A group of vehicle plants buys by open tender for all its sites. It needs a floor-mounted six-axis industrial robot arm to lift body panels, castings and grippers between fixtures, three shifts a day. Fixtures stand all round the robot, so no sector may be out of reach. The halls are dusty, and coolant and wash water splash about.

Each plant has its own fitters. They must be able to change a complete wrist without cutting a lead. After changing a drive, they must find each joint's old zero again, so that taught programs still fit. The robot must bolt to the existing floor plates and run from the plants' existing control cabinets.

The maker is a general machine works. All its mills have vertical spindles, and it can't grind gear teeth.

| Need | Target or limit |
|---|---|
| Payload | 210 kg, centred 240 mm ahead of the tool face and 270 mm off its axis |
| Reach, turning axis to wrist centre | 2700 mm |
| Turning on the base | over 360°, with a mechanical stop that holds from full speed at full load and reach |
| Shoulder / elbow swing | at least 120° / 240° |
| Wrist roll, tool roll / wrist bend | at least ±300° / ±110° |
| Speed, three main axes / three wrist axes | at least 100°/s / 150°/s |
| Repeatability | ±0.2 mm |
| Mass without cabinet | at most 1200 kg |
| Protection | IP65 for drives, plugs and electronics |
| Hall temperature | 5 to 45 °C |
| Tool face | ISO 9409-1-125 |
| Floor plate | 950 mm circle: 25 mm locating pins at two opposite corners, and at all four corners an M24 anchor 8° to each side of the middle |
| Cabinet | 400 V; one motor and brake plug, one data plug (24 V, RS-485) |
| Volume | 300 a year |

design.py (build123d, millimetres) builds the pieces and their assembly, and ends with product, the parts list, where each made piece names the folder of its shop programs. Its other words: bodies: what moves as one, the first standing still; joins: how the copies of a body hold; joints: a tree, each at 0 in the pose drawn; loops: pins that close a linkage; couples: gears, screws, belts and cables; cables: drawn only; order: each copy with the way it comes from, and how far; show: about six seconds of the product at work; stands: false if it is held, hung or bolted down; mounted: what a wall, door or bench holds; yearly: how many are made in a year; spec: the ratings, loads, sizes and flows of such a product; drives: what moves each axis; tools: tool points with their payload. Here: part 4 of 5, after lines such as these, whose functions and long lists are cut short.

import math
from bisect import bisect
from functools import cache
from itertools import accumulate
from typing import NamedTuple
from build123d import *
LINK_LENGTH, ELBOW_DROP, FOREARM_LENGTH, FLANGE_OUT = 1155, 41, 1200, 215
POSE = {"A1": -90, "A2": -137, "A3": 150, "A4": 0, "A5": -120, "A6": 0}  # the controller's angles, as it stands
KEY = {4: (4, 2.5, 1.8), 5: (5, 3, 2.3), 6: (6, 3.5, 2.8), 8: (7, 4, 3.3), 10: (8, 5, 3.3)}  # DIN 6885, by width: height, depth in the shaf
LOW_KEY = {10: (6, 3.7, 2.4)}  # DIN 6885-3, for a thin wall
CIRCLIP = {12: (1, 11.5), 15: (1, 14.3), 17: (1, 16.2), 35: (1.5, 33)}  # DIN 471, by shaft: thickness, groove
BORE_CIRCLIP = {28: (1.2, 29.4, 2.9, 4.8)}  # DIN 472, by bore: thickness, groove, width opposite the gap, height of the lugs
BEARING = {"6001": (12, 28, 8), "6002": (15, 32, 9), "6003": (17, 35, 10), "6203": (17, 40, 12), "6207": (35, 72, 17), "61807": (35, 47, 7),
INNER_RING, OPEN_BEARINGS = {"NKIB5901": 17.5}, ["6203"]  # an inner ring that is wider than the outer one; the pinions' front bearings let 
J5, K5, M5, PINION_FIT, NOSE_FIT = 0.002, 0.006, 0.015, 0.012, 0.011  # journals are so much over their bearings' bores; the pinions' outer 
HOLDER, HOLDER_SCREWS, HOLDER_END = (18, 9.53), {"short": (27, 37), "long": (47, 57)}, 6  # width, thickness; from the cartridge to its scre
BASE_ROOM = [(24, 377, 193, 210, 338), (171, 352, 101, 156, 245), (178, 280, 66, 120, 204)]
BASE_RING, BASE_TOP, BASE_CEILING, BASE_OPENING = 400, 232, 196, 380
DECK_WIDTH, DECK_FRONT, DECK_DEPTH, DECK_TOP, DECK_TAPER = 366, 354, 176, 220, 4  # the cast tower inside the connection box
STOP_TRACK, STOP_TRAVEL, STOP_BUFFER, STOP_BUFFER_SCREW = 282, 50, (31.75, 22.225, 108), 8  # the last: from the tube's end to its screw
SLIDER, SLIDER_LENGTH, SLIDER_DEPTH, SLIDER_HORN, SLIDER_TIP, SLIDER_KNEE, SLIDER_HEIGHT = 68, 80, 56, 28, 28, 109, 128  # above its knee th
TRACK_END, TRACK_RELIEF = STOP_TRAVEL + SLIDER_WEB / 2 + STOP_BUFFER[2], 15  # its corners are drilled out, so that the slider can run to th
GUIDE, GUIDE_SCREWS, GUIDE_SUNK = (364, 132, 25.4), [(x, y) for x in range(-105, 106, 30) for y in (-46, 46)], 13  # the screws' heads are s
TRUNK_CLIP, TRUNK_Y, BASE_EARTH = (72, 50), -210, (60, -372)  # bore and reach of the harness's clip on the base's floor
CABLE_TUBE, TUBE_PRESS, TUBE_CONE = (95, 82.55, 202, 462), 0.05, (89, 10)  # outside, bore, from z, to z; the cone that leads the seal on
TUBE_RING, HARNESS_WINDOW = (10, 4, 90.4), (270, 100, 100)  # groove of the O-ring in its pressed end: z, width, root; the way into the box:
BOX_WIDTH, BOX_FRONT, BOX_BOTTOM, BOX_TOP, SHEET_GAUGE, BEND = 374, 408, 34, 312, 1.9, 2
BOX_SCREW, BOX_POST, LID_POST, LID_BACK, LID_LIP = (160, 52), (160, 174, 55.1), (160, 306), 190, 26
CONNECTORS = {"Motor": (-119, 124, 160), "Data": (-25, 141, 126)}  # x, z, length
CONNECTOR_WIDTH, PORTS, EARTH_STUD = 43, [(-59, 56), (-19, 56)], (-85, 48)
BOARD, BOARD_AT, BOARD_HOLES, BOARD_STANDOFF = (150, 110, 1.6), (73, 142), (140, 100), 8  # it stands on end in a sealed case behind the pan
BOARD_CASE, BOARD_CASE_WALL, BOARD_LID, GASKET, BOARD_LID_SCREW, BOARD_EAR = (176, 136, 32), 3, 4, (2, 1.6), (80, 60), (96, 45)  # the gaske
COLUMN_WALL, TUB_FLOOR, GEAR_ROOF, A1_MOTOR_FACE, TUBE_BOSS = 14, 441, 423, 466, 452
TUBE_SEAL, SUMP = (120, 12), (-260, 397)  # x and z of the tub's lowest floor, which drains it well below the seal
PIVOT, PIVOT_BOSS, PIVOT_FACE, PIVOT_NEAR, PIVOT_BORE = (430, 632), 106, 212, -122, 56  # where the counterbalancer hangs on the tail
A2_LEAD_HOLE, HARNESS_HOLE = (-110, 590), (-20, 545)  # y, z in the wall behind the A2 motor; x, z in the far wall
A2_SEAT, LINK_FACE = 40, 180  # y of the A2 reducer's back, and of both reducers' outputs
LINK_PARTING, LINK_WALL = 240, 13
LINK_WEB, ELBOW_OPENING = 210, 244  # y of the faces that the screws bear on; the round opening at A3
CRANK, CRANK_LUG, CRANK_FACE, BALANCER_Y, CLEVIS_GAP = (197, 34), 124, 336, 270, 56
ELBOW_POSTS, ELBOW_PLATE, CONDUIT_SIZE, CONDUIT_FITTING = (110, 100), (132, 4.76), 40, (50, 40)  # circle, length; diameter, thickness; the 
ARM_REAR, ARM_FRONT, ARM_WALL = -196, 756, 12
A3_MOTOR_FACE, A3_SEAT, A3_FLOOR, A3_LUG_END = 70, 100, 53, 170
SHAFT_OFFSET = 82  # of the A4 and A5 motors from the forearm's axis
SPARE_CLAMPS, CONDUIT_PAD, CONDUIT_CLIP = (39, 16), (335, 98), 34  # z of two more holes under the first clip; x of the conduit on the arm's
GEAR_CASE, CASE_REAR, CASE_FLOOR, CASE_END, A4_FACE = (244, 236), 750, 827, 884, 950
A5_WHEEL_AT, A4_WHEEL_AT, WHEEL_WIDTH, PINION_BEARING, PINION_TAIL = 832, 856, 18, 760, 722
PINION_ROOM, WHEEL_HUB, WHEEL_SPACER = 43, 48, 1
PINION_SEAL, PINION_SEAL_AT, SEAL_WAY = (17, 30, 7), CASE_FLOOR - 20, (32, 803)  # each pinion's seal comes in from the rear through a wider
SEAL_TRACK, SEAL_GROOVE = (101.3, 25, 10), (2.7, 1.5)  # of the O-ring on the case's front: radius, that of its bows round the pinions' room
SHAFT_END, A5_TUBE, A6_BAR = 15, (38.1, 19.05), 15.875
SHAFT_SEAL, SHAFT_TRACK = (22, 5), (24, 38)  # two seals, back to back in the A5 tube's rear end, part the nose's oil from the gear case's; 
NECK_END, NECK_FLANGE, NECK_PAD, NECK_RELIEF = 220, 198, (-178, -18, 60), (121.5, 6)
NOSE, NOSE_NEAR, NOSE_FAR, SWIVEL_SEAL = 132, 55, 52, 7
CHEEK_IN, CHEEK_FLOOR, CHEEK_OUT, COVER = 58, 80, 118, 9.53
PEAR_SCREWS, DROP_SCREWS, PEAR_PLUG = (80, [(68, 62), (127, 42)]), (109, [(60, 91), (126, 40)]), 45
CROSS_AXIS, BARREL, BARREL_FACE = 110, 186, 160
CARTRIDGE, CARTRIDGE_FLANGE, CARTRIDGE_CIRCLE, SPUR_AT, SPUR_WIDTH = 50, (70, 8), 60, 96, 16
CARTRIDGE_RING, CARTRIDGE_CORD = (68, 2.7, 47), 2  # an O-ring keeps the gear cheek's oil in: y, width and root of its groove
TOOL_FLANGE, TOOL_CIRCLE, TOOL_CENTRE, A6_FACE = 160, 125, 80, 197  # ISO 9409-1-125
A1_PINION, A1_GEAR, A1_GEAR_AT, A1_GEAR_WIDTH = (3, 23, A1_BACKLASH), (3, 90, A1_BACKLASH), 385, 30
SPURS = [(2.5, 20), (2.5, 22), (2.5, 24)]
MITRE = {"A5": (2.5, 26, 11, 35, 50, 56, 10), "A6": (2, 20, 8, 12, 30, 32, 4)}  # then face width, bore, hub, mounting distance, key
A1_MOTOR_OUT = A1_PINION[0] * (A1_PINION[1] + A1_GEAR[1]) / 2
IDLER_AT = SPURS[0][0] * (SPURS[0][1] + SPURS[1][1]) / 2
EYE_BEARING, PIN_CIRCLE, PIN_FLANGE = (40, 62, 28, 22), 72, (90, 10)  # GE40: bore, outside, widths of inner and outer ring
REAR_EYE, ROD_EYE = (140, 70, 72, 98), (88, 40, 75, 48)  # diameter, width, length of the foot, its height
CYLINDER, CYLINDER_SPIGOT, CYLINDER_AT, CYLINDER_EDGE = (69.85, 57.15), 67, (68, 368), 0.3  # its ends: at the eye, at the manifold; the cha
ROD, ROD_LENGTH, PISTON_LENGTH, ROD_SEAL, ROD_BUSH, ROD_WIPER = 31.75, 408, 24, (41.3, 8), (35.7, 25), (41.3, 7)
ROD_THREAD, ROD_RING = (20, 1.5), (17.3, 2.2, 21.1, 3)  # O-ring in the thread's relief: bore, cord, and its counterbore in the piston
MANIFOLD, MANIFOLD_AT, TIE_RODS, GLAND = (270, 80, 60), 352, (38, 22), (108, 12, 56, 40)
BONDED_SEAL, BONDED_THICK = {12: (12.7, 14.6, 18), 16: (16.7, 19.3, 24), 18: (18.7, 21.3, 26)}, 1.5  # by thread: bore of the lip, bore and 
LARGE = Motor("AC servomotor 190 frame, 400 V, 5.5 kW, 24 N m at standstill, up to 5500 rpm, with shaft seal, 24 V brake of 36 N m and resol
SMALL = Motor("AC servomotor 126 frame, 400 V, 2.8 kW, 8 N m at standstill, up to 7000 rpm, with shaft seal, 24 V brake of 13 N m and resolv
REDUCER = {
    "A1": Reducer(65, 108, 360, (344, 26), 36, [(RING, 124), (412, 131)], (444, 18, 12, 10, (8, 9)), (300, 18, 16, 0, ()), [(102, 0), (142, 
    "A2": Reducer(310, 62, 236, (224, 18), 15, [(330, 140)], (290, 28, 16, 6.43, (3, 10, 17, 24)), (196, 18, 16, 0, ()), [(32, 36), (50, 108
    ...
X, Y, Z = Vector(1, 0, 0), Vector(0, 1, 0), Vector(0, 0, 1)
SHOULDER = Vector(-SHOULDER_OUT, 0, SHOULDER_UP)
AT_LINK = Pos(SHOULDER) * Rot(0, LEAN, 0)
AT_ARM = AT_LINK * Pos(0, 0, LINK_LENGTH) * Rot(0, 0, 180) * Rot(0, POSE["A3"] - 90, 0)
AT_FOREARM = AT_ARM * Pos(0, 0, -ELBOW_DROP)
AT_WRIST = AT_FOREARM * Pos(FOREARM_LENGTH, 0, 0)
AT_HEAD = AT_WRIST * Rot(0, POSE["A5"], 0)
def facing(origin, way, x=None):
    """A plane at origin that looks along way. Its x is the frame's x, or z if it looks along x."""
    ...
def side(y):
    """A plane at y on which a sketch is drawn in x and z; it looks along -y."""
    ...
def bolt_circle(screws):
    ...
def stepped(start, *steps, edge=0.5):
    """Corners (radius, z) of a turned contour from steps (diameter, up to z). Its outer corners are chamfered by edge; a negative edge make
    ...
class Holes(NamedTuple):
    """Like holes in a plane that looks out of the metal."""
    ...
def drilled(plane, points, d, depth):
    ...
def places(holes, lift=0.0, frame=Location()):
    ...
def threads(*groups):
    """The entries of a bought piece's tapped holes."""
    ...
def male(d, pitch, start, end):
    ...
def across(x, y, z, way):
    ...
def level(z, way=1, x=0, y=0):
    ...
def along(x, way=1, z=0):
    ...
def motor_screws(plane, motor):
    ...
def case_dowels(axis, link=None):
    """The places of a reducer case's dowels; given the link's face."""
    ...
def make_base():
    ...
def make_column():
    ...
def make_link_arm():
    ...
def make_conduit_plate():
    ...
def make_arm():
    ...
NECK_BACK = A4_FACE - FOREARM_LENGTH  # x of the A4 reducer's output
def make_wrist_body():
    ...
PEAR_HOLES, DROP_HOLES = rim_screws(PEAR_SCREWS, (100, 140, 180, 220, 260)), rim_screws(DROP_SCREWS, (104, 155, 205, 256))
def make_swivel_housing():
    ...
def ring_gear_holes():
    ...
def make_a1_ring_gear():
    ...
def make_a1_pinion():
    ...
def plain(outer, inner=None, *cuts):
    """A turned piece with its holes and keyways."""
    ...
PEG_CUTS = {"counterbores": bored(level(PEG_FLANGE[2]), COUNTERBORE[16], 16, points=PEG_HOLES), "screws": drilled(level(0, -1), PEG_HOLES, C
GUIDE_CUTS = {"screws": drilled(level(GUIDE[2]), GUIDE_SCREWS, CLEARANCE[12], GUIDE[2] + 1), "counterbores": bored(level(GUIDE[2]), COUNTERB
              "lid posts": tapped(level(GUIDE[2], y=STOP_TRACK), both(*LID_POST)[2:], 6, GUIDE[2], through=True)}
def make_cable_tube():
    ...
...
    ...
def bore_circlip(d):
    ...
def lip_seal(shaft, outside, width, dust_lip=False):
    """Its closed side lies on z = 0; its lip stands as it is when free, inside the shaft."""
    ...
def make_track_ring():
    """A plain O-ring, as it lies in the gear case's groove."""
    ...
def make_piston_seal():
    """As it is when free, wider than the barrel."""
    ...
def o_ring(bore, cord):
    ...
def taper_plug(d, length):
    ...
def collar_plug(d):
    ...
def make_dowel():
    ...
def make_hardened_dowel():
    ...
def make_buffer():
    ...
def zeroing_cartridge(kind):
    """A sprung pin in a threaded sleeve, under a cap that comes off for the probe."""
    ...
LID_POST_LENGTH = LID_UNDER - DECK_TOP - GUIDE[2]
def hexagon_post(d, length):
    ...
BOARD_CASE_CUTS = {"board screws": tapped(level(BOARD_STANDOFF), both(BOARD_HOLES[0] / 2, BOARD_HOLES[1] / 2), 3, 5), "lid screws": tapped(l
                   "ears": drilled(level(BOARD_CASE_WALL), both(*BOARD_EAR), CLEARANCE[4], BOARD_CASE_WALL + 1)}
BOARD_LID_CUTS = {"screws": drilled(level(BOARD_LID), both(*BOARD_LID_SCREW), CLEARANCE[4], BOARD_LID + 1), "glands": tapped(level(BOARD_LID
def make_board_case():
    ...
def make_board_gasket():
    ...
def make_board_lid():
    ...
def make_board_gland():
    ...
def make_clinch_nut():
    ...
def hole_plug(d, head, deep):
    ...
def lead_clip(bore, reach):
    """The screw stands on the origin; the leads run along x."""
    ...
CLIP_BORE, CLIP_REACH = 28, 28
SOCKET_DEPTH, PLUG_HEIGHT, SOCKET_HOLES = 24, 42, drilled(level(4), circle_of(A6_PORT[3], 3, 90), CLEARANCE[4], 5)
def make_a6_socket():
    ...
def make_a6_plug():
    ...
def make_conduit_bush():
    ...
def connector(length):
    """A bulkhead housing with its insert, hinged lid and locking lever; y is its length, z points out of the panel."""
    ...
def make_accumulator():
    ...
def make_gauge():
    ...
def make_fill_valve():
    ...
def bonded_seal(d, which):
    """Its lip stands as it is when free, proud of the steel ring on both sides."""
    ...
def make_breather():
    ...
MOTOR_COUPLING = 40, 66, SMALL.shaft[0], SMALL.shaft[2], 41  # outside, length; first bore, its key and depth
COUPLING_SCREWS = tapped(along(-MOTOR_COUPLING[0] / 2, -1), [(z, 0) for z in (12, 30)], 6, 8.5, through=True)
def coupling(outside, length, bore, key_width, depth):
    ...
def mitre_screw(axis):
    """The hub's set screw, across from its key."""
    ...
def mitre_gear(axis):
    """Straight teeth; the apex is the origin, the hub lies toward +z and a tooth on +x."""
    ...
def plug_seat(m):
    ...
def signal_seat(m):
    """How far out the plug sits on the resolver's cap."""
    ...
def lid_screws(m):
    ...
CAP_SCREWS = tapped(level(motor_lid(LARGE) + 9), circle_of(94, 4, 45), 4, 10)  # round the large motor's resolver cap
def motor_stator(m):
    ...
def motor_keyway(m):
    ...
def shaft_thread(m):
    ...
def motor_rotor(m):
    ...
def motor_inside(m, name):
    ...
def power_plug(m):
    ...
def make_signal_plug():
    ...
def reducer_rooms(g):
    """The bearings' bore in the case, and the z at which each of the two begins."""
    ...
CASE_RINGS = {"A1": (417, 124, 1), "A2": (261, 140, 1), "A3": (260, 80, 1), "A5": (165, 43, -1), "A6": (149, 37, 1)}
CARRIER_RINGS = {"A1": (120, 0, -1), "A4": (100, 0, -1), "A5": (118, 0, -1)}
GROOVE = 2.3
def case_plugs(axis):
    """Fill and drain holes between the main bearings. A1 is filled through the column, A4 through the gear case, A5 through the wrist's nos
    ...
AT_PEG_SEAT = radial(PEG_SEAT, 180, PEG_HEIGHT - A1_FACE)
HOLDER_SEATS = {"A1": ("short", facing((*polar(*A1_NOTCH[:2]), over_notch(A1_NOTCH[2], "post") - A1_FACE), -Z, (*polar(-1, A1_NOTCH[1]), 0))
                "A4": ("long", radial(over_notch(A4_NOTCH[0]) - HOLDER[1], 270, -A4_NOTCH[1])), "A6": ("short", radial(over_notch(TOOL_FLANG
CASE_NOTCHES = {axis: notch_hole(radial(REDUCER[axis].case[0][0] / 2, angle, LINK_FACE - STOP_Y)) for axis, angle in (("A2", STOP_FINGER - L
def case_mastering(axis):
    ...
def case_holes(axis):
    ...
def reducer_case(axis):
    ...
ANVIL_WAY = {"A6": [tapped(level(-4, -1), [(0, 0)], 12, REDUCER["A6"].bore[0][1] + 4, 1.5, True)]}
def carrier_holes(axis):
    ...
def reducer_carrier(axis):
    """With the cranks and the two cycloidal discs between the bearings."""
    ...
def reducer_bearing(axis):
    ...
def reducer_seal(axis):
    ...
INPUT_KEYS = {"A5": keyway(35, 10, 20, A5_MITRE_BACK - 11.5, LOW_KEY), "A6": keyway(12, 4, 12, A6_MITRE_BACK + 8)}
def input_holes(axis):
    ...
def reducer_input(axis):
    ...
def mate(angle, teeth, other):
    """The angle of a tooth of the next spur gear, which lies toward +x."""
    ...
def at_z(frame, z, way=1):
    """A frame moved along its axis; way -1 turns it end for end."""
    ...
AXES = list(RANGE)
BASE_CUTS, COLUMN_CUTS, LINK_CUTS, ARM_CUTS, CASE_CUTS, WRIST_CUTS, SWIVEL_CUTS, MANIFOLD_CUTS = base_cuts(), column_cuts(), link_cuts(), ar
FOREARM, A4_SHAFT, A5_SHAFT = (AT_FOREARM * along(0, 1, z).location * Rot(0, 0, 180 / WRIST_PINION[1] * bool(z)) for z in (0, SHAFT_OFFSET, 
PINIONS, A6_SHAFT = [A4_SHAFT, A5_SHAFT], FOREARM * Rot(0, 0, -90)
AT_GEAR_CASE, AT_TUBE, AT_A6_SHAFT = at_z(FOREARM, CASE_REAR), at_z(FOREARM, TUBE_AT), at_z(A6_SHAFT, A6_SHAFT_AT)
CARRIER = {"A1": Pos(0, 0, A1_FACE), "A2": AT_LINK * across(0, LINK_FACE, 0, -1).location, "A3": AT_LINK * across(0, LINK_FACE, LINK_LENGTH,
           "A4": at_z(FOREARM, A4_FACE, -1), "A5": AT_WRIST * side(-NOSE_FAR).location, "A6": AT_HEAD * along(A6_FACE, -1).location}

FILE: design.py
CASE = CARRIER | {"A2": Pos(SHOULDER) * side(LINK_FACE).location, "A3": AT_ARM * across(0, -LINK_FACE, 0, 1).location, "A5": AT_HEAD * side(-NOSE_FAR).location}

# The A6 train across the swivel housing, each gear turned so that its teeth mesh
FIRST_TURN = 180 / MITRE["A6"][1] - POSE["A5"]
IDLER_TURN = mate(FIRST_TURN, SPURS[0][1], SPURS[1][1])
SECOND_TURN = mate(IDLER_TURN, SPURS[1][1], SPURS[2][1])
CARTRIDGES, AT_IDLER_PIN = [AT_HEAD * across(x, 0, 0, 1).location for x in (0, CROSS_AXIS)], AT_HEAD * across(IDLER_AT, 0, 0, 1).location
CROSS, AT_IDLER = [at * Rot(0, 0, turn) for at, turn in zip(CARTRIDGES, (FIRST_TURN, SECOND_TURN))], AT_IDLER_PIN * Rot(0, 0, IDLER_TURN)
A6_MITRE = AT_HEAD * facing((CROSS_AXIS, 0, 0), X, Y).location * Rot(0, 0, 180 / MITRE["A6"][1] - SECOND_TURN)
INPUT = CASE | {"A5": CARRIER["A5"] * Rot(0, 0, 180), "A6": at_z(A6_MITRE, A6_FACE - CROSS_AXIS, -1)}

MOTOR = dict(zip(AXES, [LARGE] * 3 + [SMALL] * 3))
ROTOR = {"A1": Pos(A1_MOTOR_OUT, 0, A1_MOTOR_FACE), "A2": at_z(CASE["A2"], LINK_FACE), "A3": at_z(CASE["A3"], LINK_FACE + A3_MOTOR_FACE),
         "A4": at_z(A4_SHAFT, ARM_REAR, -1), "A5": at_z(A5_SHAFT, ARM_REAR, -1), "A6": at_z(A6_SHAFT, CASE_REAR, -1)}
STATOR = ROTOR | {"A3": ROTOR["A3"] * Rot(0, 0, 180)} | {axis: AT_FOREARM * facing((x, 0, z), -X, Y).location for axis, x, z in (("A4", ARM_REAR, SHAFT_OFFSET), ("A5", ARM_REAR, -SHAFT_OFFSET), ("A6", CASE_REAR, 0))}
POWER_PLUG = {axis: STATOR[axis] * plug_seat(MOTOR[axis]).location * Rot(0, 0, turn) for axis, turn in zip(AXES, (180, 90, 90, 180, 180, 0))}
RESOLVER_PLUG = {axis: STATOR[axis] * along(signal_seat(m), 1, m.length - 12).location for axis, m in MOTOR.items()} | {"A6": at_z(STATOR["A6"], SMALL.length)}
*MOTOR_HUBS, AT_COUPLING = (at_z(ROTOR[axis], -HUB_AT, -1) for axis in AXES[3:])
PINION_HUBS, CONNECTING = ([at_z(at, z) for at in PINIONS] for z in (PINION_HUB_AT, CONNECTING_AT))

AT_PIVOT, AT_CRANK = across(PIVOT[0], BALANCER_Y, PIVOT[1], 1).location, AT_LINK * across(CRANK[0], BALANCER_Y, CRANK[1], 1).location
SPAN = AT_CRANK.position - AT_PIVOT.position
BALANCER = Plane(AT_PIVOT.position, Y.cross(SPAN), SPAN).location
AT_ROD_EYE, AT_ROD, AT_MANIFOLD = (at_z(BALANCER, z) for z in (SPAN.length, SPAN.length - ROD_EYE[2] - ROD_LENGTH, MANIFOLD_AT))
AT_GLAND, AT_PIVOT_PIN, AT_CRANK_PIN = at_z(AT_MANIFOLD, MANIFOLD[2]), at_z(AT_PIVOT, PIVOT_FACE - BALANCER_Y), at_z(AT_CRANK, CRANK_FACE - BALANCER_Y)
AT_GEAR_COVER, AT_REDUCER_COVER, AT_FLANGE = at_z(CARTRIDGES[0], CHEEK_OUT), AT_HEAD * side(-CHEEK_OUT).location, at_z(CARRIER["A6"], 0, -1)
COVERS = [(AT_GEAR_COVER, cover_cuts(PEAR_HOLES, PEAR_PLUG)), (AT_REDUCER_COVER, cover_cuts(DROP_HOLES, 0))]
AT_PANEL, AT_STOP, AT_RING_GEAR, AT_A4_WHEEL = side(-BOX_FRONT).location, Pos(0, -STOP_TRACK, DECK_TOP), Pos(0, 0, A1_GEAR_AT), at_z(FOREARM, A4_WHEEL_AT)
AT_BOARD_CASE = facing((BOARD_AT[0], SHEET_GAUGE - BOX_FRONT, BOARD_AT[1]), Y, Z).location
AT_BOARD, AT_BOARD_LID = at_z(AT_BOARD_CASE, BOARD_STANDOFF), at_z(AT_BOARD_CASE, BOARD_CASE[2] + GASKET[1])
HOLDERS = {axis: CASE[axis] * floor.location for axis, (_, floor) in HOLDER_SEATS.items()}
AT_A1_PINION, AT_PEG = Pos(A1_MOTOR_OUT, 0, A1_GEAR_AT - 1), CASE["A1"] * AT_PEG_SEAT.location
WASHER = {12: (13, 42, 0, 8), 16: (17, 50, 0, 3)}
AT_PINION_WASHER, AT_PIVOT_WASHER = at_z(AT_A1_PINION, 0, -1), at_z(AT_PIVOT, EYE_BEARING[2] / 2)


def on_panel(points, z=0.0, way=1):
    """Places on the connection box's front; z counts outward."""
    return [at_z(AT_PANEL * Pos(*point), z, way) for point in points]


def heads(cuts, name, lift=0.0, frame=Location()):
    return places(cuts[name], lift, frame)


def in_motors(m, z=0.0, frames=STATOR):
    return [at_z(frames[axis], z) for axis in AXES if MOTOR[axis] == m]


class Screws(NamedTuple):
    body: str
    d: int
    length: int
    places: list
    standard: str = "ISO4762"


def set_screws(body, holes, frame, length, shaft):
    """Their tips bear on a shaft of that diameter."""
    return Screws(body, holes.d, length, places(holes, length + shaft / 2 - abs(holes.plane.origin.X), frame), "ISO4026")


A5_MITRES, A6_MITRES = [at_z(FOREARM, FOREARM_LENGTH, -1), at_z(INPUT["A5"], -NOSE_FAR)], [at_z(A6_SHAFT, FOREARM_LENGTH, -1), *CROSS, A6_MITRE]
MITRES = dict(zip(["A5 tube", "A5 input", "A6 rotor", "A6 first shaft", "A6 second shaft", "A6 input"], A5_MITRES + A6_MITRES))
AT_TRUNK_CLIP = Pos(TRUNK_CLIP[1], TRUNK_Y, BASE_ROOM[0][0]) * Rot(0, 0, 90)
OUTPUT_WASHER, OUTPUT_WASHERS = (10.5, 20, 0, 2), places(carrier_holes("A4")[0], -NECK_BACK - NECK_END, CARRIER["A4"])  # hardened, 300 HV; they spread the heads' load on the aluminium
AT_SOCKET, AT_CONDUIT_CLIP = heads(ARM_CUTS, "port", 0, AT_ARM)[0], heads(ARM_CUTS, "conduit screw", 0, AT_ARM)[0] * Rot(0, 0, 90)
AT_ELBOW_PLATE = AT_LINK * across(0, LINK_WEB + ELBOW_POSTS[1], LINK_LENGTH, 1).location
STATOR_ON = dict(zip(AXES, ["column"] * 2 + ["arm"] * 4))
SCREWS = {
    "A1 output screw": Screws("base", 16, 55, places(drilled(level(BASE_CEILING, -1), bolt_circle(REDUCER["A1"].output_screws), 16, 0))),
    "Guide screw": Screws("base", 12, 35, heads(BASE_CUTS, "guide screws", GUIDE[2] - GUIDE_SUNK)),
    "Stop buffer screw": Screws("base", 6, 45, heads(BASE_CUTS, "buffer screws", STOP_BUFFER[0])),
    "Box screw": Screws("base", 6, 12, on_panel(BOX_SCREWS), "ISO7380"),
    "Lid screw": Screws("base", 6, 12, heads(GUIDE_CUTS, "lid posts", LID_POST_LENGTH + SHEET_GAUGE, AT_STOP), "ISO7380"),
    "Lip screw": Screws("base", 6, 10, on_panel(LID_SCREWS), "ISO7380"),
    "Connector screw": Screws("base", 4, 12, on_panel(CONNECTOR_SCREWS, 4)),
    "Earth screw": Screws("base", 8, 16, on_panel([EARTH_STUD]), "ISO7380"),
    "Base earth screw": Screws("base", 8, 12, heads(BASE_CUTS, "earth screw")),
    "Trunk clip screw": Screws("base", 6, 12, [at_z(AT_TRUNK_CLIP, 2)]),
    "Board screw": Screws("base", 3, 6, heads(BOARD_CASE_CUTS, "board screws", BOARD[2], AT_BOARD_CASE)),
    "Board lid screw": Screws("base", 4, 12, heads(BOARD_LID_CUTS, "screws", 0, AT_BOARD_LID)),
    **{f"{axis} holder screw": Screws(body, 5, 16, places(case_mastering(axis)[0], HOLDER[1], CASE[axis])) for axis, body in zip(HOLDERS, ("column", "arm", "head"))},
    "A1 case screw": Screws("column", 12, 80, places(case_holes("A1")[0], 0, CASE["A1"])),
    "Peg screw": Screws("column", 16, 30, heads(PEG_CUTS, "counterbores", -PEG_CUTS["counterbores"].depth, AT_PEG)),
    "Ring gear screw": Screws("A1 input", 8, 30, places(ring_gear_holes(), 0, AT_RING_GEAR)),
    "Pinion screw": Screws("A1 rotor", 12, 50, [at_z(AT_PINION_WASHER, WASHER[12][3])]),
    "A2 case screw": Screws("column", 16, 65, heads(COLUMN_CUTS, "A2 screws")),

    "Pivot pin screw": Screws("column", 8, 25, places(PIN_HOLES, 0, AT_PIVOT_PIN)),
    "Pivot screw": Screws("column", 16, 25, [at_z(AT_PIVOT_WASHER, WASHER[16][3])]),
    "A2 output screw": Screws("link", 16, 55, heads(LINK_CUTS, "A2 screws", 0, AT_LINK)),
    "A3 output screw": Screws("link", 16, 55, heads(LINK_CUTS, "A3 screws", 0, AT_LINK)),
    "Crank pin screw": Screws("link", 8, 25, places(PIN_HOLES, 0, AT_CRANK_PIN)),
    "A3 case screw": Screws("arm", 12, 50, places(case_holes("A3")[0], 0, CASE["A3"])),
    "A4 case screw": Screws("arm", 10, 180, places(case_holes("A4")[0], 0, CASE["A4"])),
    "Clip screw": Screws("arm", 6, 12, heads(ARM_CUTS, "clamp screws", 2, AT_ARM)),
    "Conduit clip screw": Screws("arm", 6, 12, [at_z(AT_CONDUIT_CLIP, 2)]),
    "Socket screw": Screws("arm", 4, 10, places(SOCKET_HOLES, 0, AT_SOCKET)),
    "Conduit plate screw": Screws("link", 8, 16, heads(LINK_CUTS, "elbow posts", ELBOW_POSTS[1] + ELBOW_PLATE[1], AT_LINK)),
    "A4 wheel screw": Screws("A4 input", 5, 30, places(A4_WHEEL_HOLES, 0, AT_A4_WHEEL)),
    "Unit screw": Screws("arm", 6, 45, places(case_holes("A4")[1], 0, CASE["A4"])),
    "A4 output screw": Screws("wrist", 10, 50, [at_z(at, OUTPUT_WASHER[3]) for at in OUTPUT_WASHERS]),
    "A5 output screw": Screws("wrist", 10, 70, places(carrier_holes("A5")[0], 0, CARRIER["A5"])),
    "A5 case screw": Screws("head", 8, 35, places(case_holes("A5")[0], 0, CASE["A5"])),
    "A6 case screw": Screws("head", 8, 30, places(case_holes("A6")[0], 0, CASE["A6"])),
    "Cartridge screw": Screws("head", 5, 16, [place for at in CARTRIDGES for place in places(CARTRIDGE_HOLES, 0, at)]),
    "Gear cover screw": Screws("head", 6, 20, heads(COVERS[0][1], "screws", COVER_SEAT - COVER, AT_GEAR_COVER)),
    "Reducer cover screw": Screws("head", 6, 20, heads(COVERS[1][1], "screws", COVER_SEAT - COVER, AT_REDUCER_COVER)),
    "Flange screw": Screws("flange", 8, 20, heads(flange_cuts(), "screws", -flange_cuts()["counterbores"].depth, AT_FLANGE)),
    "Tie rod": Screws("balancer", 10, 380, places(GLAND_HOLES, 11, AT_GLAND), "ROD"),
    **{f"{axis} motor screw": Screws(STATOR_ON[axis], m.screw, 40 if m == LARGE else 30, places(motor_screws(level(0), m), m.thick, STATOR[axis])) for axis, m in MOTOR.items()},
    **{f"{axis} motor lid screw": Screws(STATOR_ON[axis], 5, 10, places(lid_screws(m), 0, STATOR[axis])) for axis, m in MOTOR.items()},
    **{f"{axis} motor cap screw": Screws(STATOR_ON[axis], 4, 8, places(CAP_SCREWS, 0, STATOR[axis])) for axis in AXES[:3]},
    **{f"{axis} set screw": set_screws(f"{axis} rotor", MOTOR_HUB_SCREWS, at, 8, SMALL.shaft[0] - 0.01) for axis, at in zip(("A4", "A5"), MOTOR_HUBS)},
    "A6 set screw": set_screws("A6 rotor", COUPLING_SCREWS, AT_COUPLING, 8, SMALL.shaft[0] - 0.01),
    **{f"{body} mitre screw": set_screws(body, mitre_screw(body[:2]), at, {"A5": 6, "A6": 8}[body[:2]], MITRE[body[:2]][3] + M5) for body, at in MITRES.items()},
}


def screws(name):
    s = SCREWS[name]
    return [at * fastener(s.standard, s.d, s.length) for at in s.places]


def keyed(frame, way):
    return frame * way.plane.offset(-way.depth).location


def main_bearings(axis):
    ring_of = reducer_bearing(axis)
    return [at_z(CASE[axis], z) * ring_of for z in reducer_rooms(REDUCER[axis])[1:]]


def output_seal(axis):
    return at_z(CASE[axis], REDUCER[axis].front + 0.5) * reducer_seal(axis)


def face_ring(frame, bore, z, way):
    return at_z(frame, z - way * GROOVE / 2) * o_ring(bore, 3)


def cable_bush(name):
    at, sizes = BUSHES[name]
    return at * ring(*sizes, 1)


def case_ring(axis):
    return face_ring(CASE[axis], *CASE_RINGS[axis])


def carrier_ring(axis):
    return face_ring(CARRIER[axis], *CARRIER_RINGS[axis])


def motor_rings(m):
    """Squeezed between the motors' pilots and the floors of their seats."""
    return [at * o_ring(m.pilot - 4, 2) for at in in_motors(m, -4.25)]


FRONT_BEARINGS, PINION_BEARINGS = ([at_z(at, z) for at in PINIONS] for z in (CASE_FLOOR - BEARING["6203"][2], PINION_BEARING))
CROSS_BEARINGS = [at_z(at, z) for at in CARTRIDGES for z in (CROSS_IN, CROSS_OUT - BEARING["6002"][2])]
AT_TUBE_BEARING, AT_NOSE_BEARING, AT_SWIVEL_BEARING = at_z(FOREARM, TUBE_COLLAR), at_z(AT_TUBE, TUBE_LENGTH - NOSE_BEARING[2]), at_z(CARTRIDGES[0], NOSE_NEAR - SWIVEL_SEAL - BEARING["61910"][2])
DOWELS = [*(places(carrier_holes(axis)[1], -11.5, CARRIER[axis])[0] for axis in AXES[:3]), *heads(CASE_CUTS, "dowel", -12, AT_GEAR_CASE), *heads(WRIST_CUTS, "dowels", -12.5, AT_WRIST),
          *heads(WRIST_CUTS, "flange dowels", -12.5, AT_WRIST), *places(carrier_holes("A6")[1], -11.5, CARRIER["A6"])]
DOWELS += [places(case_dowels(axis), -11.5, CASE[axis])[0] for axis in ("A2", "A3", "A4", "A6")]
BUFFERS = [*heads(COLUMN_CUTS, "front buffer"), *heads(COLUMN_CUTS, "rear buffer"), *heads(ARM_CUTS, "lower buffer", 0, AT_ARM), *heads(ARM_CUTS, "upper buffer", 0, AT_ARM)]
ZEROING = [at_z(HOLDERS["A1"], 0, -1), at_z(HOLDERS["A4"], HOLDER[1]), *heads(SWIVEL_CUTS, "gauge", 0, AT_HEAD), at_z(HOLDERS["A6"], HOLDER[1])]
LONG_ZEROING = [heads(LINK_CUTS, f"{axis} gauge", 0, AT_LINK)[0] for axis in ("A2", "A3")]
NOTCH_PINS = [*places(CASE_NOTCHES["A2"], 0, CASE["A2"]), *heads(WRIST_CUTS, "far notch", 0, AT_WRIST), *heads(WRIST_CUTS, "near notch", 0, AT_WRIST), *heads(flange_cuts(), "notch", 0, AT_FLANGE)]
NOTCH_POSTS = [*heads(BASE_CUTS, "notch"), *places(CASE_NOTCHES["A3"], 0, CASE["A3"])]
STOP_BUFFERS = [AT_STOP * along(way * TRACK_END, -way, STOP_BUFFER[0] / 2 - SLIDER_DEPTH).location for way in (1, -1)]
SMALL_PLUGS = [*heads(COLUMN_CUTS, "oil plugs"), *heads(ARM_CUTS, "air ports", -8, AT_ARM)]
CASE_PLUGS = [at for name in ("fill plug", "drain plug") for at in heads(CASE_CUTS, name, -1.5, AT_GEAR_CASE)] + [places(h, -1.5, CASE[axis])[0] for axis in AXES for h in case_plugs(axis)]
CASE_PLUGS += [heads(cuts, f"oil plug {k}", -1.5, at)[0] for cuts, at in ((WRIST_CUTS, AT_WRIST), (SWIVEL_CUTS, AT_HEAD)) for k in (1, 2)] + places(*ANVIL_WAY["A6"], -1.5, CARRIER["A6"])
SHAFT_KEYS = [*(keyed(at_z(at, PINION_TAIL), PINION_KEY) for at in PINIONS), keyed(AT_A6_SHAFT, A6_SHAFT_KEYS[0])]
AT_TUBE_KEY, *LOW_KEYS = *(keyed(AT_TUBE, way) for way in TUBE_KEYS), keyed(INPUT["A5"], INPUT_KEYS["A5"])
MITRE_KEYS = [keyed(AT_A6_SHAFT, A6_SHAFT_KEYS[1]), *(keyed(at, CROSS_SHAFT_KEYS[0]) for at in CROSS), keyed(INPUT["A6"], INPUT_KEYS["A6"])]
BUSHES = {"Column bush": (across(HARNESS_HOLE[0], 96, HARNESS_HOLE[1], 1).location, (46, 69, 0, 18)), "Pocket bush": (facing((-118, *A2_LEAD_HOLE), -X).location, (38, 51, 0, 18))}  # they guard the leads from the cast edges
CLIPS = [at * Rot(0, 0, turn) for at, turn in zip(heads(ARM_CUTS, "clamp screws", 0, AT_ARM), (180, -90))]
AT_CAP = heads(COLUMN_CUTS, "cap seat")[0]
ACCUMULATORS, AT_GAUGE, AT_VALVE = (heads(MANIFOLD_CUTS, name, BONDED_THICK, AT_MANIFOLD) for name in ("ports", "gauge", "upper port"))
SEALED_PORTS = {d: [at_z(at, -BONDED_THICK) for at in frames] for d, frames in ((18, ACCUMULATORS), (12, AT_GAUGE), (16, AT_VALVE))}
AT_BLEED, AT_BREATHER = heads(MANIFOLD_CUTS, "lower port", 0, AT_MANIFOLD), heads(rear_eye_cuts(), "breather", 0, BALANCER)


if __name__ == "__main__":
    assembly = Compound(children=[
        Pos() * make_base(),  # Base-1
        Pos(0, 0, CABLE_TUBE[2]) * make_cable_tube(),  # Cable tube-1
        Pos(0, 0, CABLE_TUBE[2] + TUBE_RING[0] + TUBE_RING[1] / 2) * o_ring(90, 3),  # Tube O-ring-1
        at_z(AT_STOP, -SLIDER_DEPTH) * make_stop_slider(),  # Stop slider-1
        AT_STOP * make_stop_guide(),  # Stop guide-1
        *[at * make_stop_buffer() for at in STOP_BUFFERS],  # Stop buffer
        Pos() * make_connection_box(),  # Connection box-1
        Pos() * make_box_lid(),  # Box lid-1
        *[at * hexagon_post(6, LID_POST_LENGTH) for at in heads(GUIDE_CUTS, "lid posts", 0, AT_STOP)],  # Lid post
        *[at * hexagon_post(6, BOX_POST[2]) for at in heads(BASE_CUTS, "box posts")],  # Box post
        *[at * make_clinch_nut() for at in on_panel(LID_SCREWS, -2 * SHEET_GAUGE, -1)],  # Clinch nut
        on_panel([CONNECTORS["Motor"][:2]])[0] * connector(CONNECTORS["Motor"][2]),  # Motor connector-1
        on_panel([CONNECTORS["Data"][:2]])[0] * connector(CONNECTORS["Data"][2]),  # Data connector-1
        *[at * nut(4) for at in on_panel(CONNECTOR_SCREWS, -SHEET_GAUGE, -1)],  # Connector nut
        on_panel([EARTH_STUD], -SHEET_GAUGE, -1)[0] * nut(8),  # Earth nut-1
        *[at * hole_plug(25, 30, 8) for at in on_panel(PORTS)],  # Port plug
        *[at * plain(stepped(0, (4, 10), edge=0.01)) for at in on_panel(BOARD_STUDS, 0, -1)],  # Board stud
        AT_BOARD_CASE * make_board_case(),  # Board case-1
        *[at * nut(4) for at in heads(BOARD_CASE_CUTS, "ears", 0, AT_BOARD_CASE)],  # Board nut
        at_z(AT_BOARD_LID, -GASKET[1] / 2) * make_board_gasket(),  # Board gasket-1
        AT_BOARD_LID * make_board_lid(),  # Board lid-1
        *[at * make_board_gland() for at in heads(BOARD_LID_CUTS, "glands", 0, AT_BOARD_LID)],  # Board gland
        AT_BOARD * make_resolver_board(),  # Resolver board-1
        AT_TRUNK_CLIP * lead_clip(*TRUNK_CLIP),  # Trunk clip-1
        cable_bush("Column bush"),  # Column bush-1
        cable_bush("Pocket bush"),  # Pocket bush-1

        Pos() * make_column(),  # Column-1
        CASE["A1"] * reducer_case("A1"),  # A1 reducer case-1
        CARRIER["A1"] * reducer_carrier("A1"),  # A1 reducer carrier-1
        INPUT["A1"] * reducer_input("A1"),  # A1 reducer input-1
        *main_bearings("A1"),  # A1 main bearing
        output_seal("A1"),  # A1 output seal-1
        case_ring("A1"),  # A1 O-ring-1
        carrier_ring("A1"),  # A1 carrier O-ring-1
        AT_RING_GEAR * make_a1_ring_gear(),  # A1 ring gear-1
        AT_A1_PINION * make_a1_pinion(),  # A1 pinion-1
        AT_PINION_WASHER * ring(*WASHER[12]),  # Pinion washer-1
        at_z(COLUMN_CUTS["tube seal"].plane.location, -COLUMN_CUTS["tube seal"].depth) * lip_seal(CABLE_TUBE[0], *TUBE_SEAL, True),  # Tube seal-1
        AT_PEG * make_stop_peg(),  # Stop peg-1
        AT_CAP * hole_plug(PIVOT_BORE, 62, 12),  # Pivot cap-1

        AT_LINK * make_link_arm(),  # Link arm-1
        *[at * hexagon_post(8, ELBOW_POSTS[1]) for at in heads(LINK_CUTS, "elbow posts", 0, AT_LINK)],  # Elbow post
        AT_ELBOW_PLATE * make_conduit_plate(),  # Conduit plate-1
        at_z(AT_ELBOW_PLATE, ELBOW_PLATE[1]) * make_conduit_bush(),  # Conduit bush-1
        at_z(AT_ELBOW_PLATE, 0, -1) * nut(CONDUIT_FITTING[0]),  # Conduit nut-1
        CASE["A2"] * reducer_case("A2"),  # A2 reducer case-1
        CARRIER["A2"] * reducer_carrier("A2"),  # A2 reducer carrier-1
        INPUT["A2"] * reducer_input("A2"),  # A2 reducer input-1
        *main_bearings("A2"),  # A2 main bearing
        output_seal("A2"),  # A2 output seal-1
        case_ring("A2"),  # A2 O-ring-1

        AT_ARM * make_arm(),  # Arm-1
        CASE["A3"] * reducer_case("A3"),  # A3 reducer case-1
        CARRIER["A3"] * reducer_carrier("A3"),  # A3 reducer carrier-1
        INPUT["A3"] * reducer_input("A3"),  # A3 reducer input-1
        *main_bearings("A3"),  # A3 main bearing
        output_seal("A3"),  # A3 output seal-1
        case_ring("A3"),  # A3 O-ring-1
        at_z(CASE["A3"], LINK_FACE - A3_FLOOR + 8.5, -1) * lip_seal(48, 62, 8),  # A3 input seal-1
        *[at * lead_clip(CLIP_BORE, CLIP_REACH) for at in CLIPS],  # Lead clip
        AT_CONDUIT_CLIP * lead_clip(CONDUIT_SIZE, CONDUIT_CLIP),  # Conduit clip-1
        AT_SOCKET * make_a6_socket(),  # A6 socket-1
        AT_SOCKET * make_a6_plug(),  # A6 plug-1

        *[at * motor_stator(LARGE) for at in in_motors(LARGE)],  # Large motor stator
        *[at * motor_rotor(LARGE) for at in in_motors(LARGE, frames=ROTOR)],  # Large motor rotor
        *[at * motor_inside(LARGE, "front") for at in in_motors(LARGE)],  # Large motor front bearing
        *[at * motor_inside(LARGE, "brake") for at in in_motors(LARGE)],  # Large motor brake
        *[at * motor_inside(LARGE, "rear") for at in in_motors(LARGE)],  # Large motor rear bearing
        *[at * motor_inside(LARGE, "resolver") for at in in_motors(LARGE)],  # Large motor resolver
        *[at * power_plug(LARGE) for at in in_motors(LARGE, frames=POWER_PLUG)],  # Large motor power plug
        *[at * make_signal_plug() for at in in_motors(LARGE, frames=RESOLVER_PLUG)],  # Large motor signal plug
        *[keyed(at, motor_keyway(LARGE)) * key(*LARGE.shaft[2:]) for at in in_motors(LARGE, frames=ROTOR)],  # Large motor key
        *motor_rings(LARGE),  # Large motor O-ring
        *[at * motor_stator(SMALL) for at in in_motors(SMALL)],  # Small motor stator
        *[at * motor_rotor(SMALL) for at in in_motors(SMALL, frames=ROTOR)],  # Small motor rotor
        *[at * motor_inside(SMALL, "front") for at in in_motors(SMALL)],  # Small motor front bearing
        *[at * motor_inside(SMALL, "brake") for at in in_motors(SMALL)],  # Small motor brake
        *[at * motor_inside(SMALL, "rear") for at in in_motors(SMALL)],  # Small motor rear bearing
        *[at * motor_inside(SMALL, "resolver") for at in in_motors(SMALL)],  # Small motor resolver
        *[at * power_plug(SMALL) for at in in_motors(SMALL, frames=POWER_PLUG)],  # Small motor power plug
        *[at * make_signal_plug() for at in in_motors(SMALL, frames=RESOLVER_PLUG)],  # Small motor signal plug
        *[keyed(at, motor_keyway(SMALL)) * key(*SMALL.shaft[2:]) for at in in_motors(SMALL, frames=ROTOR)],  # Small motor key
        *motor_rings(SMALL),  # Small motor O-ring

        AT_COUPLING * coupling(*MOTOR_COUPLING),  # Motor coupling-1
        *[at * make_motor_hub() for at in MOTOR_HUBS],  # Motor hub
        *[at * make_pinion_hub() for at in PINION_HUBS],  # Pinion hub
        *[at * make_connecting_shaft() for at in CONNECTING],  # Connecting shaft
        *[at * key(5, 20) for at in SHAFT_KEYS],  # Shaft key
        AT_GEAR_CASE * make_wrist_gear_case(),  # Wrist gear case-1
        at_z(A4_SHAFT, PINION_TAIL) * make_a4_pinion(),  # A4 pinion-1
        at_z(A5_SHAFT, PINION_TAIL) * make_a5_pinion(),  # A5 pinion-1
        *[at * bearing("6203", "inner") for at in FRONT_BEARINGS],  # Front bearing inner
        *[at * bearing("6203", "outer") for at in FRONT_BEARINGS],  # Front bearing outer
        *[at * bearing("6003", "inner") for at in PINION_BEARINGS],  # Pinion bearing inner
        *[at * bearing("6003", "outer") for at in PINION_BEARINGS],  # Pinion bearing outer
        *[at_z(at, PINION_BEARING, -1) * circlip(17) for at in PINIONS],  # Pinion circlip
        *[at_z(at, PINION_SEAL_AT) * lip_seal(*PINION_SEAL) for at in PINIONS],  # Pinion seal
        AT_A4_WHEEL * make_a4_wheel(),  # A4 wheel-1
        AT_A4_WHEEL * bearing("61807", "inner"),  # Wheel bearing inner-1
        AT_A4_WHEEL * bearing("61807", "outer"),  # Wheel bearing outer-1
        FOREARM * ring(35.05, 39, A4_WHEEL_AT - WHEEL_SPACER, A4_WHEEL_AT),  # Wheel spacer-1
        at_z(FOREARM, A5_WHEEL_AT) * make_a5_wheel(),  # A5 wheel-1
        at_z(FOREARM, A5_WHEEL_AT, -1) * circlip(35),  # Wheel circlip-1
        CASE["A4"] * reducer_case("A4"),  # A4 reducer case-1
        CARRIER["A4"] * reducer_carrier("A4"),  # A4 reducer carrier-1
        INPUT["A4"] * reducer_input("A4"),  # A4 reducer input-1
        *main_bearings("A4"),  # A4 main bearing
        output_seal("A4"),  # A4 output seal-1
        at_z(FOREARM, CASE_END - SEAL_GROOVE[1] / 2) * make_track_ring(),  # A4 O-ring-1
        carrier_ring("A4"),  # A4 carrier O-ring-1

        AT_WRIST * make_wrist_body(),  # Wrist body-1
        at_z(FOREARM, A4_FACE) * make_spacer_sleeve(),  # Spacer sleeve-1
        AT_TUBE * make_a5_tube(),  # A5 tube-1
        AT_TUBE_BEARING * bearing("6207", "inner"),  # Tube bearing inner-1
        AT_TUBE_BEARING * bearing("6207", "outer"),  # Tube bearing outer-1
        AT_TUBE_KEY * key(10, 22),  # Tube key-1
        *[at * key(10, 20, True) for at in LOW_KEYS],  # Low key
        *[at * mitre_gear("A5") for at in A5_MITRES],  # A5 mitre gear
        AT_A6_SHAFT * make_a6_shaft(),  # A6 shaft-1

        *[at_z(AT_TUBE, SHAFT_SEAL[1], way) * lip_seal(SHAFT_END, *SHAFT_SEAL) for way in (1, -1)],  # A6 shaft seal
        AT_NOSE_BEARING * bearing("NKIB5901", "inner"),  # Nose bearing inner-1
        AT_NOSE_BEARING * bearing("NKIB5901", "outer"),  # Nose bearing outer-1
        AT_NOSE_BEARING * ring(NOSE_BEARING[0] + 0.1, 16, NOSE_BEARING[2], NOSE_BEARING[2] + NOSE_SHIM),  # Nose shim-1
        *[at * mitre_gear("A6") for at in A6_MITRES],  # A6 mitre gear
        *[at * key(4, 12) for at in MITRE_KEYS],  # Mitre key
        AT_SWIVEL_BEARING * bearing("61910", "inner"),  # Swivel bearing inner-1
        AT_SWIVEL_BEARING * bearing("61910", "outer"),  # Swivel bearing outer-1
        at_z(CARTRIDGES[0], NOSE_NEAR, -1) * lip_seal(*BEARING["61910"][:2], SWIVEL_SEAL),  # Swivel seal-1

        AT_HEAD * make_swivel_housing(),  # Swivel housing-1
        CASE["A5"] * reducer_case("A5"),  # A5 reducer case-1
        CARRIER["A5"] * reducer_carrier("A5"),  # A5 reducer carrier-1
        INPUT["A5"] * reducer_input("A5"),  # A5 reducer input-1
        *main_bearings("A5"),  # A5 main bearing
        output_seal("A5"),  # A5 output seal-1
        case_ring("A5"),  # A5 O-ring-1
        carrier_ring("A5"),  # A5 carrier O-ring-1
        *[at * make_bearing_cartridge() for at in CARTRIDGES],  # Bearing cartridge
        *[at_z(at, CARTRIDGE_RING[0] + CARTRIDGE_RING[1] / 2) * o_ring(CARTRIDGE_RING[2], CARTRIDGE_CORD) for at in CARTRIDGES],  # Cartridge O-ring
        *[at * bearing("6002", "inner") for at in CROSS_BEARINGS],  # Cross bearing inner
        *[at * bearing("6002", "outer") for at in CROSS_BEARINGS],  # Cross bearing outer
        *[at * make_cross_shaft() for at in CROSS],  # Cross shaft
        *[keyed(at, CROSS_SHAFT_KEYS[1]) * key(5, 14) for at in CROSS],  # Gear key
        *[at_z(at, SPUR_END) * circlip(SHAFT_END) for at in CROSS],  # Gear circlip
        at_z(CROSS[0], SPUR_AT) * make_a6_driving_gear(),  # A6 driving gear-1
        at_z(AT_IDLER, SPUR_AT) * make_a6_idler(),  # A6 idler-1
        at_z(CROSS[1], SPUR_AT) * make_a6_driven_gear(),  # A6 driven gear-1
        AT_IDLER_PIN * make_idler_pin(),  # Idler pin-1
        at_z(AT_IDLER_PIN, IDLER_BEARING) * bearing("6001", "inner"),  # Idler bearing inner-1
        at_z(AT_IDLER_PIN, IDLER_BEARING) * bearing("6001", "outer"),  # Idler bearing outer-1
        at_z(AT_IDLER_PIN, IDLER_BEARING + BEARING["6001"][2]) * circlip(12),  # Idler circlip-1
        at_z(AT_IDLER, IDLER_BEARING + BEARING["6001"][2]) * bore_circlip(IDLER_SEAT),  # Idler bore circlip-1
        AT_GEAR_COVER * make_gear_cover(),  # Gear cover-1
        AT_REDUCER_COVER * make_reducer_cover(),  # Reducer cover-1
        *[heads(cuts, "plug", 0, at)[0] * collar_plug(18) for at, cuts in COVERS],  # Cover plug
        CASE["A6"] * reducer_case("A6"),  # A6 reducer case-1
        CARRIER["A6"] * reducer_carrier("A6"),  # A6 reducer carrier-1
        INPUT["A6"] * reducer_input("A6"),  # A6 reducer input-1
        *main_bearings("A6"),  # A6 main bearing
        output_seal("A6"),  # A6 output seal-1
        case_ring("A6"),  # A6 O-ring-1
        AT_FLANGE * make_tool_flange(),  # Tool flange-1

        AT_PIVOT_PIN * make_pivot_pin(),  # Pivot pin-1
        AT_PIVOT_WASHER * ring(*WASHER[16]),  # Pivot washer-1
        AT_CRANK_PIN * make_crank_pin(),  # Crank pin-1
        AT_CRANK * ring(EYE_BEARING[0] + 0.1, 46, LINK_PARTING - BALANCER_Y, -EYE_BEARING[2] / 2),  # Crank spacer-1
        *[at * eye_bearing("inner") for at in (AT_PIVOT, AT_CRANK)],  # Eye bearing inner
        *[at * eye_bearing("outer") for at in (AT_PIVOT, AT_CRANK)],  # Eye bearing outer
        BALANCER * make_rear_eye(),  # Rear eye-1
        at_z(BALANCER, CYLINDER_AT[0]) * make_balancer_barrel(),  # Balancer barrel-1
        at_z(BALANCER, CYLINDER_AT[0] + BARREL_RING[0] + BARREL_RING[1] / 2) * o_ring(63, 2.2),  # Barrel O-ring-1
        AT_MANIFOLD * make_manifold(),  # Manifold-1
        at_z(AT_GLAND, -1, -1) * lip_seal(ROD, *ROD_SEAL),  # Rod seal-1
        AT_GLAND * make_rod_gland(),  # Rod gland-1
        AT_GLAND * ring(ROD + 0.06, ROD_BUSH[0], WIPER_AT - ROD_BUSH[1], WIPER_AT),  # Rod bush-1
        at_z(AT_GLAND, WIPER_AT) * lip_seal(ROD, *ROD_WIPER),  # Rod wiper-1
        *[at * nut(10) for at in places(GLAND_HOLES, 0, AT_GLAND)],  # Tie rod nut
        AT_ROD * make_piston_rod(),  # Piston rod-1
        at_z(AT_ROD, -ROD_STUD) * make_piston(),  # Piston-1
        at_z(AT_ROD, -ROD_RING[3] / 2) * o_ring(*ROD_RING[:2]),  # Rod O-ring-1
        at_z(AT_ROD, PISTON_RING[0] - ROD_STUD) * make_piston_seal(),  # Piston seal-1
        AT_ROD_EYE * make_rod_eye(),  # Rod eye-1
        *[at * make_accumulator() for at in ACCUMULATORS],  # Accumulator
        AT_GAUGE[0] * make_gauge(),  # Pressure gauge-1
        AT_VALVE[0] * make_fill_valve(),  # Fill valve-1
        AT_BLEED[0] * collar_plug(16),  # Burst disc-1
        AT_BREATHER[0] * make_breather(),  # Breather-1
        *[at * bonded_seal(18, "ring") for at in SEALED_PORTS[18]],  # M18 bonded seal ring
        *[at * bonded_seal(18, "lip") for at in SEALED_PORTS[18]],  # M18 bonded seal lip
        *[at * bonded_seal(16, "ring") for at in SEALED_PORTS[16]],  # M16 bonded seal ring
        *[at * bonded_seal(16, "lip") for at in SEALED_PORTS[16]],  # M16 bonded seal lip
        *[at * bonded_seal(12, "ring") for at in SEALED_PORTS[12]],  # M12 bonded seal ring
        *[at * bonded_seal(12, "lip") for at in SEALED_PORTS[12]],  # M12 bonded seal lip

        *[at * make_dowel() for at in DOWELS],  # Dowel
        *[at * make_hardened_dowel() for at in places(case_dowels("A1"), -19.5, CASE["A1"])],  # Hardened dowel
        *[at * make_buffer() for at in BUFFERS],  # Buffer
        *[at * zeroing_cartridge("short") for at in ZEROING],  # Zeroing cartridge
        *[at * zeroing_cartridge("long") for at in LONG_ZEROING],  # Long zeroing cartridge
        *[HOLDERS[axis] * make_short_holder() for axis in ("A1", "A6")],  # Short holder
        HOLDERS["A4"] * make_long_holder(),  # Long holder-1
        *[at * make_notch_pin() for at in NOTCH_PINS],  # Notch pin
        *[at * make_notch_post() for at in NOTCH_POSTS],  # Notch post
        *[at * taper_plug(8, 8) for at in SMALL_PLUGS],  # Small plug
        *[at * taper_plug(12, 10) for at in CASE_PLUGS],  # Oil plug
        *screws("A1 output screw"),  # A1 output screw
        *screws("Guide screw"),  # Guide screw
        *screws("Stop buffer screw"),  # Stop buffer screw
        *screws("Box screw"),  # Box screw
        *screws("Lid screw"),  # Lid screw
        *screws("Lip screw"),  # Lip screw
        *screws("Connector screw"),  # Connector screw
        *screws("Earth screw"),  # Earth screw
        *screws("Base earth screw"),  # Base earth screw
        *screws("Trunk clip screw"),  # Trunk clip screw
        *screws("Board screw"),  # Board screw
        *screws("Board lid screw"),  # Board lid screw
        *screws("A1 holder screw"),  # A1 holder screw
        *screws("A4 holder screw"),  # A4 holder screw
        *screws("A6 holder screw"),  # A6 holder screw
        *screws("A1 case screw"),  # A1 case screw
        *screws("Peg screw"),  # Peg screw
        *screws("Ring gear screw"),  # Ring gear screw
        *screws("Pinion screw"),  # Pinion screw
        *screws("A2 case screw"),  # A2 case screw
        *screws("Pivot pin screw"),  # Pivot pin screw
        *screws("Pivot screw"),  # Pivot screw
        *screws("A2 output screw"),  # A2 output screw
        *screws("A3 output screw"),  # A3 output screw
        *screws("Crank pin screw"),  # Crank pin screw
        *screws("A3 case screw"),  # A3 case screw
        *screws("A4 case screw"),  # A4 case screw
        *screws("Clip screw"),  # Clip screw
        *screws("Conduit clip screw"),  # Conduit clip screw
        *screws("Socket screw"),  # Socket screw
        *screws("Conduit plate screw"),  # Conduit plate screw
        *screws("A4 wheel screw"),  # A4 wheel screw
        *screws("Unit screw"),  # Unit screw
        *[at * ring(*OUTPUT_WASHER) for at in OUTPUT_WASHERS],  # Output washer
        *screws("A4 output screw"),  # A4 output screw
        *screws("A5 output screw"),  # A5 output screw
        *screws("A5 case screw"),  # A5 case screw
        *screws("A6 case screw"),  # A6 case screw
        *screws("Cartridge screw"),  # Cartridge screw
        *screws("Gear cover screw"),  # Gear cover screw
        *screws("Reducer cover screw"),  # Reducer cover screw
        *screws("Flange screw"),  # Flange screw
        *screws("Tie rod"),  # Tie rod
        *screws("A1 motor screw"),  # A1 motor screw
        *screws("A2 motor screw"),  # A2 motor screw
        *screws("A3 motor screw"),  # A3 motor screw
        *screws("A4 motor screw"),  # A4 motor screw
        *screws("A5 motor screw"),  # A5 motor screw
        *screws("A6 motor screw"),  # A6 motor screw
        *screws("A1 motor lid screw"),  # A1 motor lid screw
        *screws("A2 motor lid screw"),  # A2 motor lid screw
        *screws("A3 motor lid screw"),  # A3 motor lid screw
        *screws("A4 motor lid screw"),  # A4 motor lid screw
        *screws("A5 motor lid screw"),  # A5 motor lid screw
        *screws("A6 motor lid screw"),  # A6 motor lid screw
        *screws("A1 motor cap screw"),  # A1 motor cap screw
        *screws("A2 motor cap screw"),  # A2 motor cap screw
        *screws("A3 motor cap screw"),  # A3 motor cap screw
        *screws("A4 set screw"),  # A4 set screw
        *screws("A5 set screw"),  # A5 set screw
        *screws("A6 set screw"),  # A6 set screw
        *screws("A5 tube mitre screw"),  # A5 tube mitre screw
        *screws("A5 input mitre screw"),  # A5 input mitre screw
        *screws("A6 rotor mitre screw"),  # A6 rotor mitre screw
        *screws("A6 first shaft mitre screw"),  # A6 first shaft mitre screw
        *screws("A6 second shaft mitre screw"),  # A6 second shaft mitre screw
        *screws("A6 input mitre screw"),  # A6 input mitre screw
    ])


# ---------------------------------------------------------------- the product
WHITE, BLACK, STEEL = "#f0f2e9 paint", "#17181a paint", "steel"
IRON, ALLOY, GEAR_STEEL = "ductile iron", "alloy steel 42CrMo4", "case-hardening steel 16MnCr5"
MADE = {
    IRON: {"Base": BLACK, "Column": WHITE, "Link arm": WHITE, "Piston": "cast iron"},
    "aluminium A356": {"Arm": WHITE, "Wrist body": WHITE, "Swivel housing": WHITE},
    "aluminium 6061-T6": {"Wrist gear case": WHITE, "Gear cover": WHITE, "Reducer cover": WHITE, "Spacer sleeve": "aluminium"},
    GEAR_STEEL: dict.fromkeys(["A1 ring gear", "A1 pinion", "A4 pinion", "A5 pinion", "A4 wheel", "A5 wheel", "A6 driving gear", "A6 idler", "A6 driven gear"], STEEL),
    ALLOY: dict.fromkeys(["A5 tube", "A6 shaft", "Cross shaft", "Idler pin", "Pivot pin", "Crank pin", "Tool flange"], STEEL) | {"Stop peg": "blackened steel", "Stop slider": "blackened steel"},
    "steel C45": dict.fromkeys(["Motor hub", "Pinion hub", "Bearing cartridge"], STEEL) | dict.fromkeys(["Rear eye", "Rod eye", "Manifold", "Rod gland"], BLACK)
    | dict.fromkeys(["Cable tube", "Notch pin", "Notch post"], "blackened steel"),
    "mild steel S235": {"Stop buffer": "zinc steel"},
    "structural steel S355": {"Balancer barrel": BLACK, "Connecting shaft": STEEL, "Conduit plate": "zinc steel", "Stop guide": "zinc steel", "Short holder": "blackened steel", "Long holder": "blackened steel"},
    "hardened shaft steel": {"Piston rod": "chrome"},
    "steel DC01": {"Connection box": "#2b3130 paint", "Box lid": BLACK},
    "FR4": {"Resolver board": "green plastic"},
}


def bought(name, finish=STEEL, material="steel", grams=None, tapped_holes=None):
    return {"bought": name, "finish": finish, "material": material} | ({"grams": round(grams)} if grams else {}) | ({"threads": tapped_holes} if tapped_holes else {})


def seal_of(name):
    return bought(name, "black rubber", "rubber NBR")


def key_of(width, length, form=KEY):
    return bought(f"parallel key DIN6885{'-3' * (form == LOW_KEY)} A {width} x {form[width][0]} x {length}, steel C45")


def circlip_of(d):
    return bought(f"shaft circlip DIN 471 {d} x {CIRCLIP[d][0]}, groove {CIRCLIP[d][1]} x {CIRCLIP[d][0] + 0.1}", "blackened steel", "spring steel") | {"flexible": True}


def bore_circlip_of(d):
    thick, groove = BORE_CIRCLIP[d][:2]
    return bought(f"bore circlip DIN 472 {d} x {thick}, groove {groove} x {thick + 0.1:g}", "blackened steel", "spring steel") | {"flexible": True}


def rings_of(piece, name):
    kind = "combined needle roller and three-point ball bearing {}" if name.startswith("NKIB") else "deep groove ball bearing {} C3, " + ("open" if name in OPEN_BEARINGS else "sealed")
    entry = bought((kind + ", {} x {} x {}").format(name, *BEARING[name][:2], INNER_RING.get(name, BEARING[name][2])))
    return {f"{piece} inner": entry, f"{piece} outer": entry}


def motor_pieces(size, m):
    shares = {"stator": (0.56, BLACK), "rotor": (0.27, STEEL), "front bearing": (0.02, STEEL), "brake": (0.12, "blackened steel"), "rear bearing": (0.006, STEEL), "resolver": (0.012, "copper"), "power plug": (0.01, "nickel"), "signal plug": (0.002, "nickel")}
    holes = {"stator": threads(lid_screws(m), *[CAP_SCREWS] * (m == LARGE)), "rotor": threads(shaft_thread(m))}
    return {f"{size} motor {part}": bought(m.name, finish, grams=1000 * m.kg * share, tapped_holes=holes.get(part)) for part, (share, finish) in shares.items()} | {
        f"{size} motor key": key_of(*m.shaft[2:]), f"{size} motor O-ring": {"bought": f"ORING {m.pilot - 4}x2"}}


def reducer_pieces(axis):
    g = REDUCER[axis]
    name, paint = f"cycloidal reducer with main bearings, output {g.output}, ratio {g.ratio}" + ", hollow" * (axis in ("A1", "A4")) + ", for 6.3 kN m, 15.8 at peak" * (axis == "A2"), BLACK if axis == "A1" else WHITE
    return {f"{axis} reducer case": bought(name, paint, grams=400 * g.kg, tapped_holes=threads(*(h for h in case_holes(axis) if isinstance(h, Holes)), *case_plugs(axis), *case_mastering(axis))),
            f"{axis} reducer carrier": bought(name, "blackened steel" if axis == "A1" else STEEL, grams=490 * g.kg, tapped_holes=threads(*carrier_holes(axis), *ANVIL_WAY.get(axis, []))),
            f"{axis} reducer input": bought(name, tapped_holes=threads(input_holes(axis)) if axis in ("A1", "A4") else None),
            f"{axis} main bearing": bought(name, grams=32 * g.kg), f"{axis} output seal": bought(name, "black rubber", "rubber NBR", g.kg)}


def female(d, pitch, start, end):
    return [thread | {"male": False} for thread in male(d, pitch, start, end)]


PIECES = {name: {"folder": name.lower().replace(" ", "_"), "material": material, "finish": finish} for material, pieces in MADE.items() for name, finish in pieces.items()}
for name, planned in {"Piston rod": male(*ROD_THREAD, -3, -ROD_STUD) + male(*ROD_THREAD, ROD_LENGTH + 3, ROD_LENGTH + ROD_STUD), "Piston": female(*ROD_THREAD, PISTON_LENGTH - ROD_RING[3], 0), "Rod eye": threads(rod_eye_cuts()["rod"]),
                      "Rear eye": threads(rear_eye_cuts()["tie rods"])}.items():
    PIECES[name]["threads"] = planned
PIECES |= {name: {"bought": f"{s.standard} M{s.d}x{s.length}"} for name, s in SCREWS.items()} | motor_pieces("Large", LARGE) | motor_pieces("Small", SMALL)
for name in ("A2 case screw", "Gear cover screw", "Reducer cover screw"):  # their heads are painted with the casting
    PIECES[name] |= {"finish": WHITE, "material": "steel"}
for axis in AXES:
    PIECES |= reducer_pieces(axis)
for piece, name in {"Front": "6203", "Pinion": "6003", "Wheel": "61807", "Tube": "6207", "Nose": "NKIB5901", "Swivel": "61910", "Cross": "6002", "Idler": "6001"}.items():
    PIECES |= rings_of(f"{piece} bearing", name)
PIECES |= {
    **{f"{axis} {name}": {"bought": f"ORING {sizes[0]}x3"} for name, rings in (("O-ring", CASE_RINGS), ("carrier O-ring", CARRIER_RINGS)) for axis, sizes in rings.items()}, "Barrel O-ring": {"bought": "ORING 63x2.2"}, "Tube O-ring": {"bought": "ORING 90x3"},
    **dict.fromkeys(["Eye bearing inner", "Eye bearing outer"], bought("spherical plain bearing GE40 UK-2RS, maintenance-free, 40 x 62 x 28")),
    **{f"{axis} mitre gear": bought("mitre gear, module {}, {} teeth, case-hardened and ground, bore {} with keyway".format(*MITRE[axis][:2], MITRE[axis][3]), tapped_holes=threads(mitre_screw(axis))) for axis in MITRE},
    **{f"{name} connector": bought(f"heavy-duty bulkhead connector with lid, lever and potted rear, IP65, {poles}", "#b4b9bb paint", "aluminium", 420) for name, poles in (("Motor", "24 poles 690 V 40 A, 12 brake poles and earth"), ("Data", "16 poles 24 V, screened"))},
    "Motor coupling": bought("rigid shaft coupling 40 x 66, bores 24 and 15 with keyways", "blackened steel", tapped_holes=threads(COUPLING_SCREWS)),
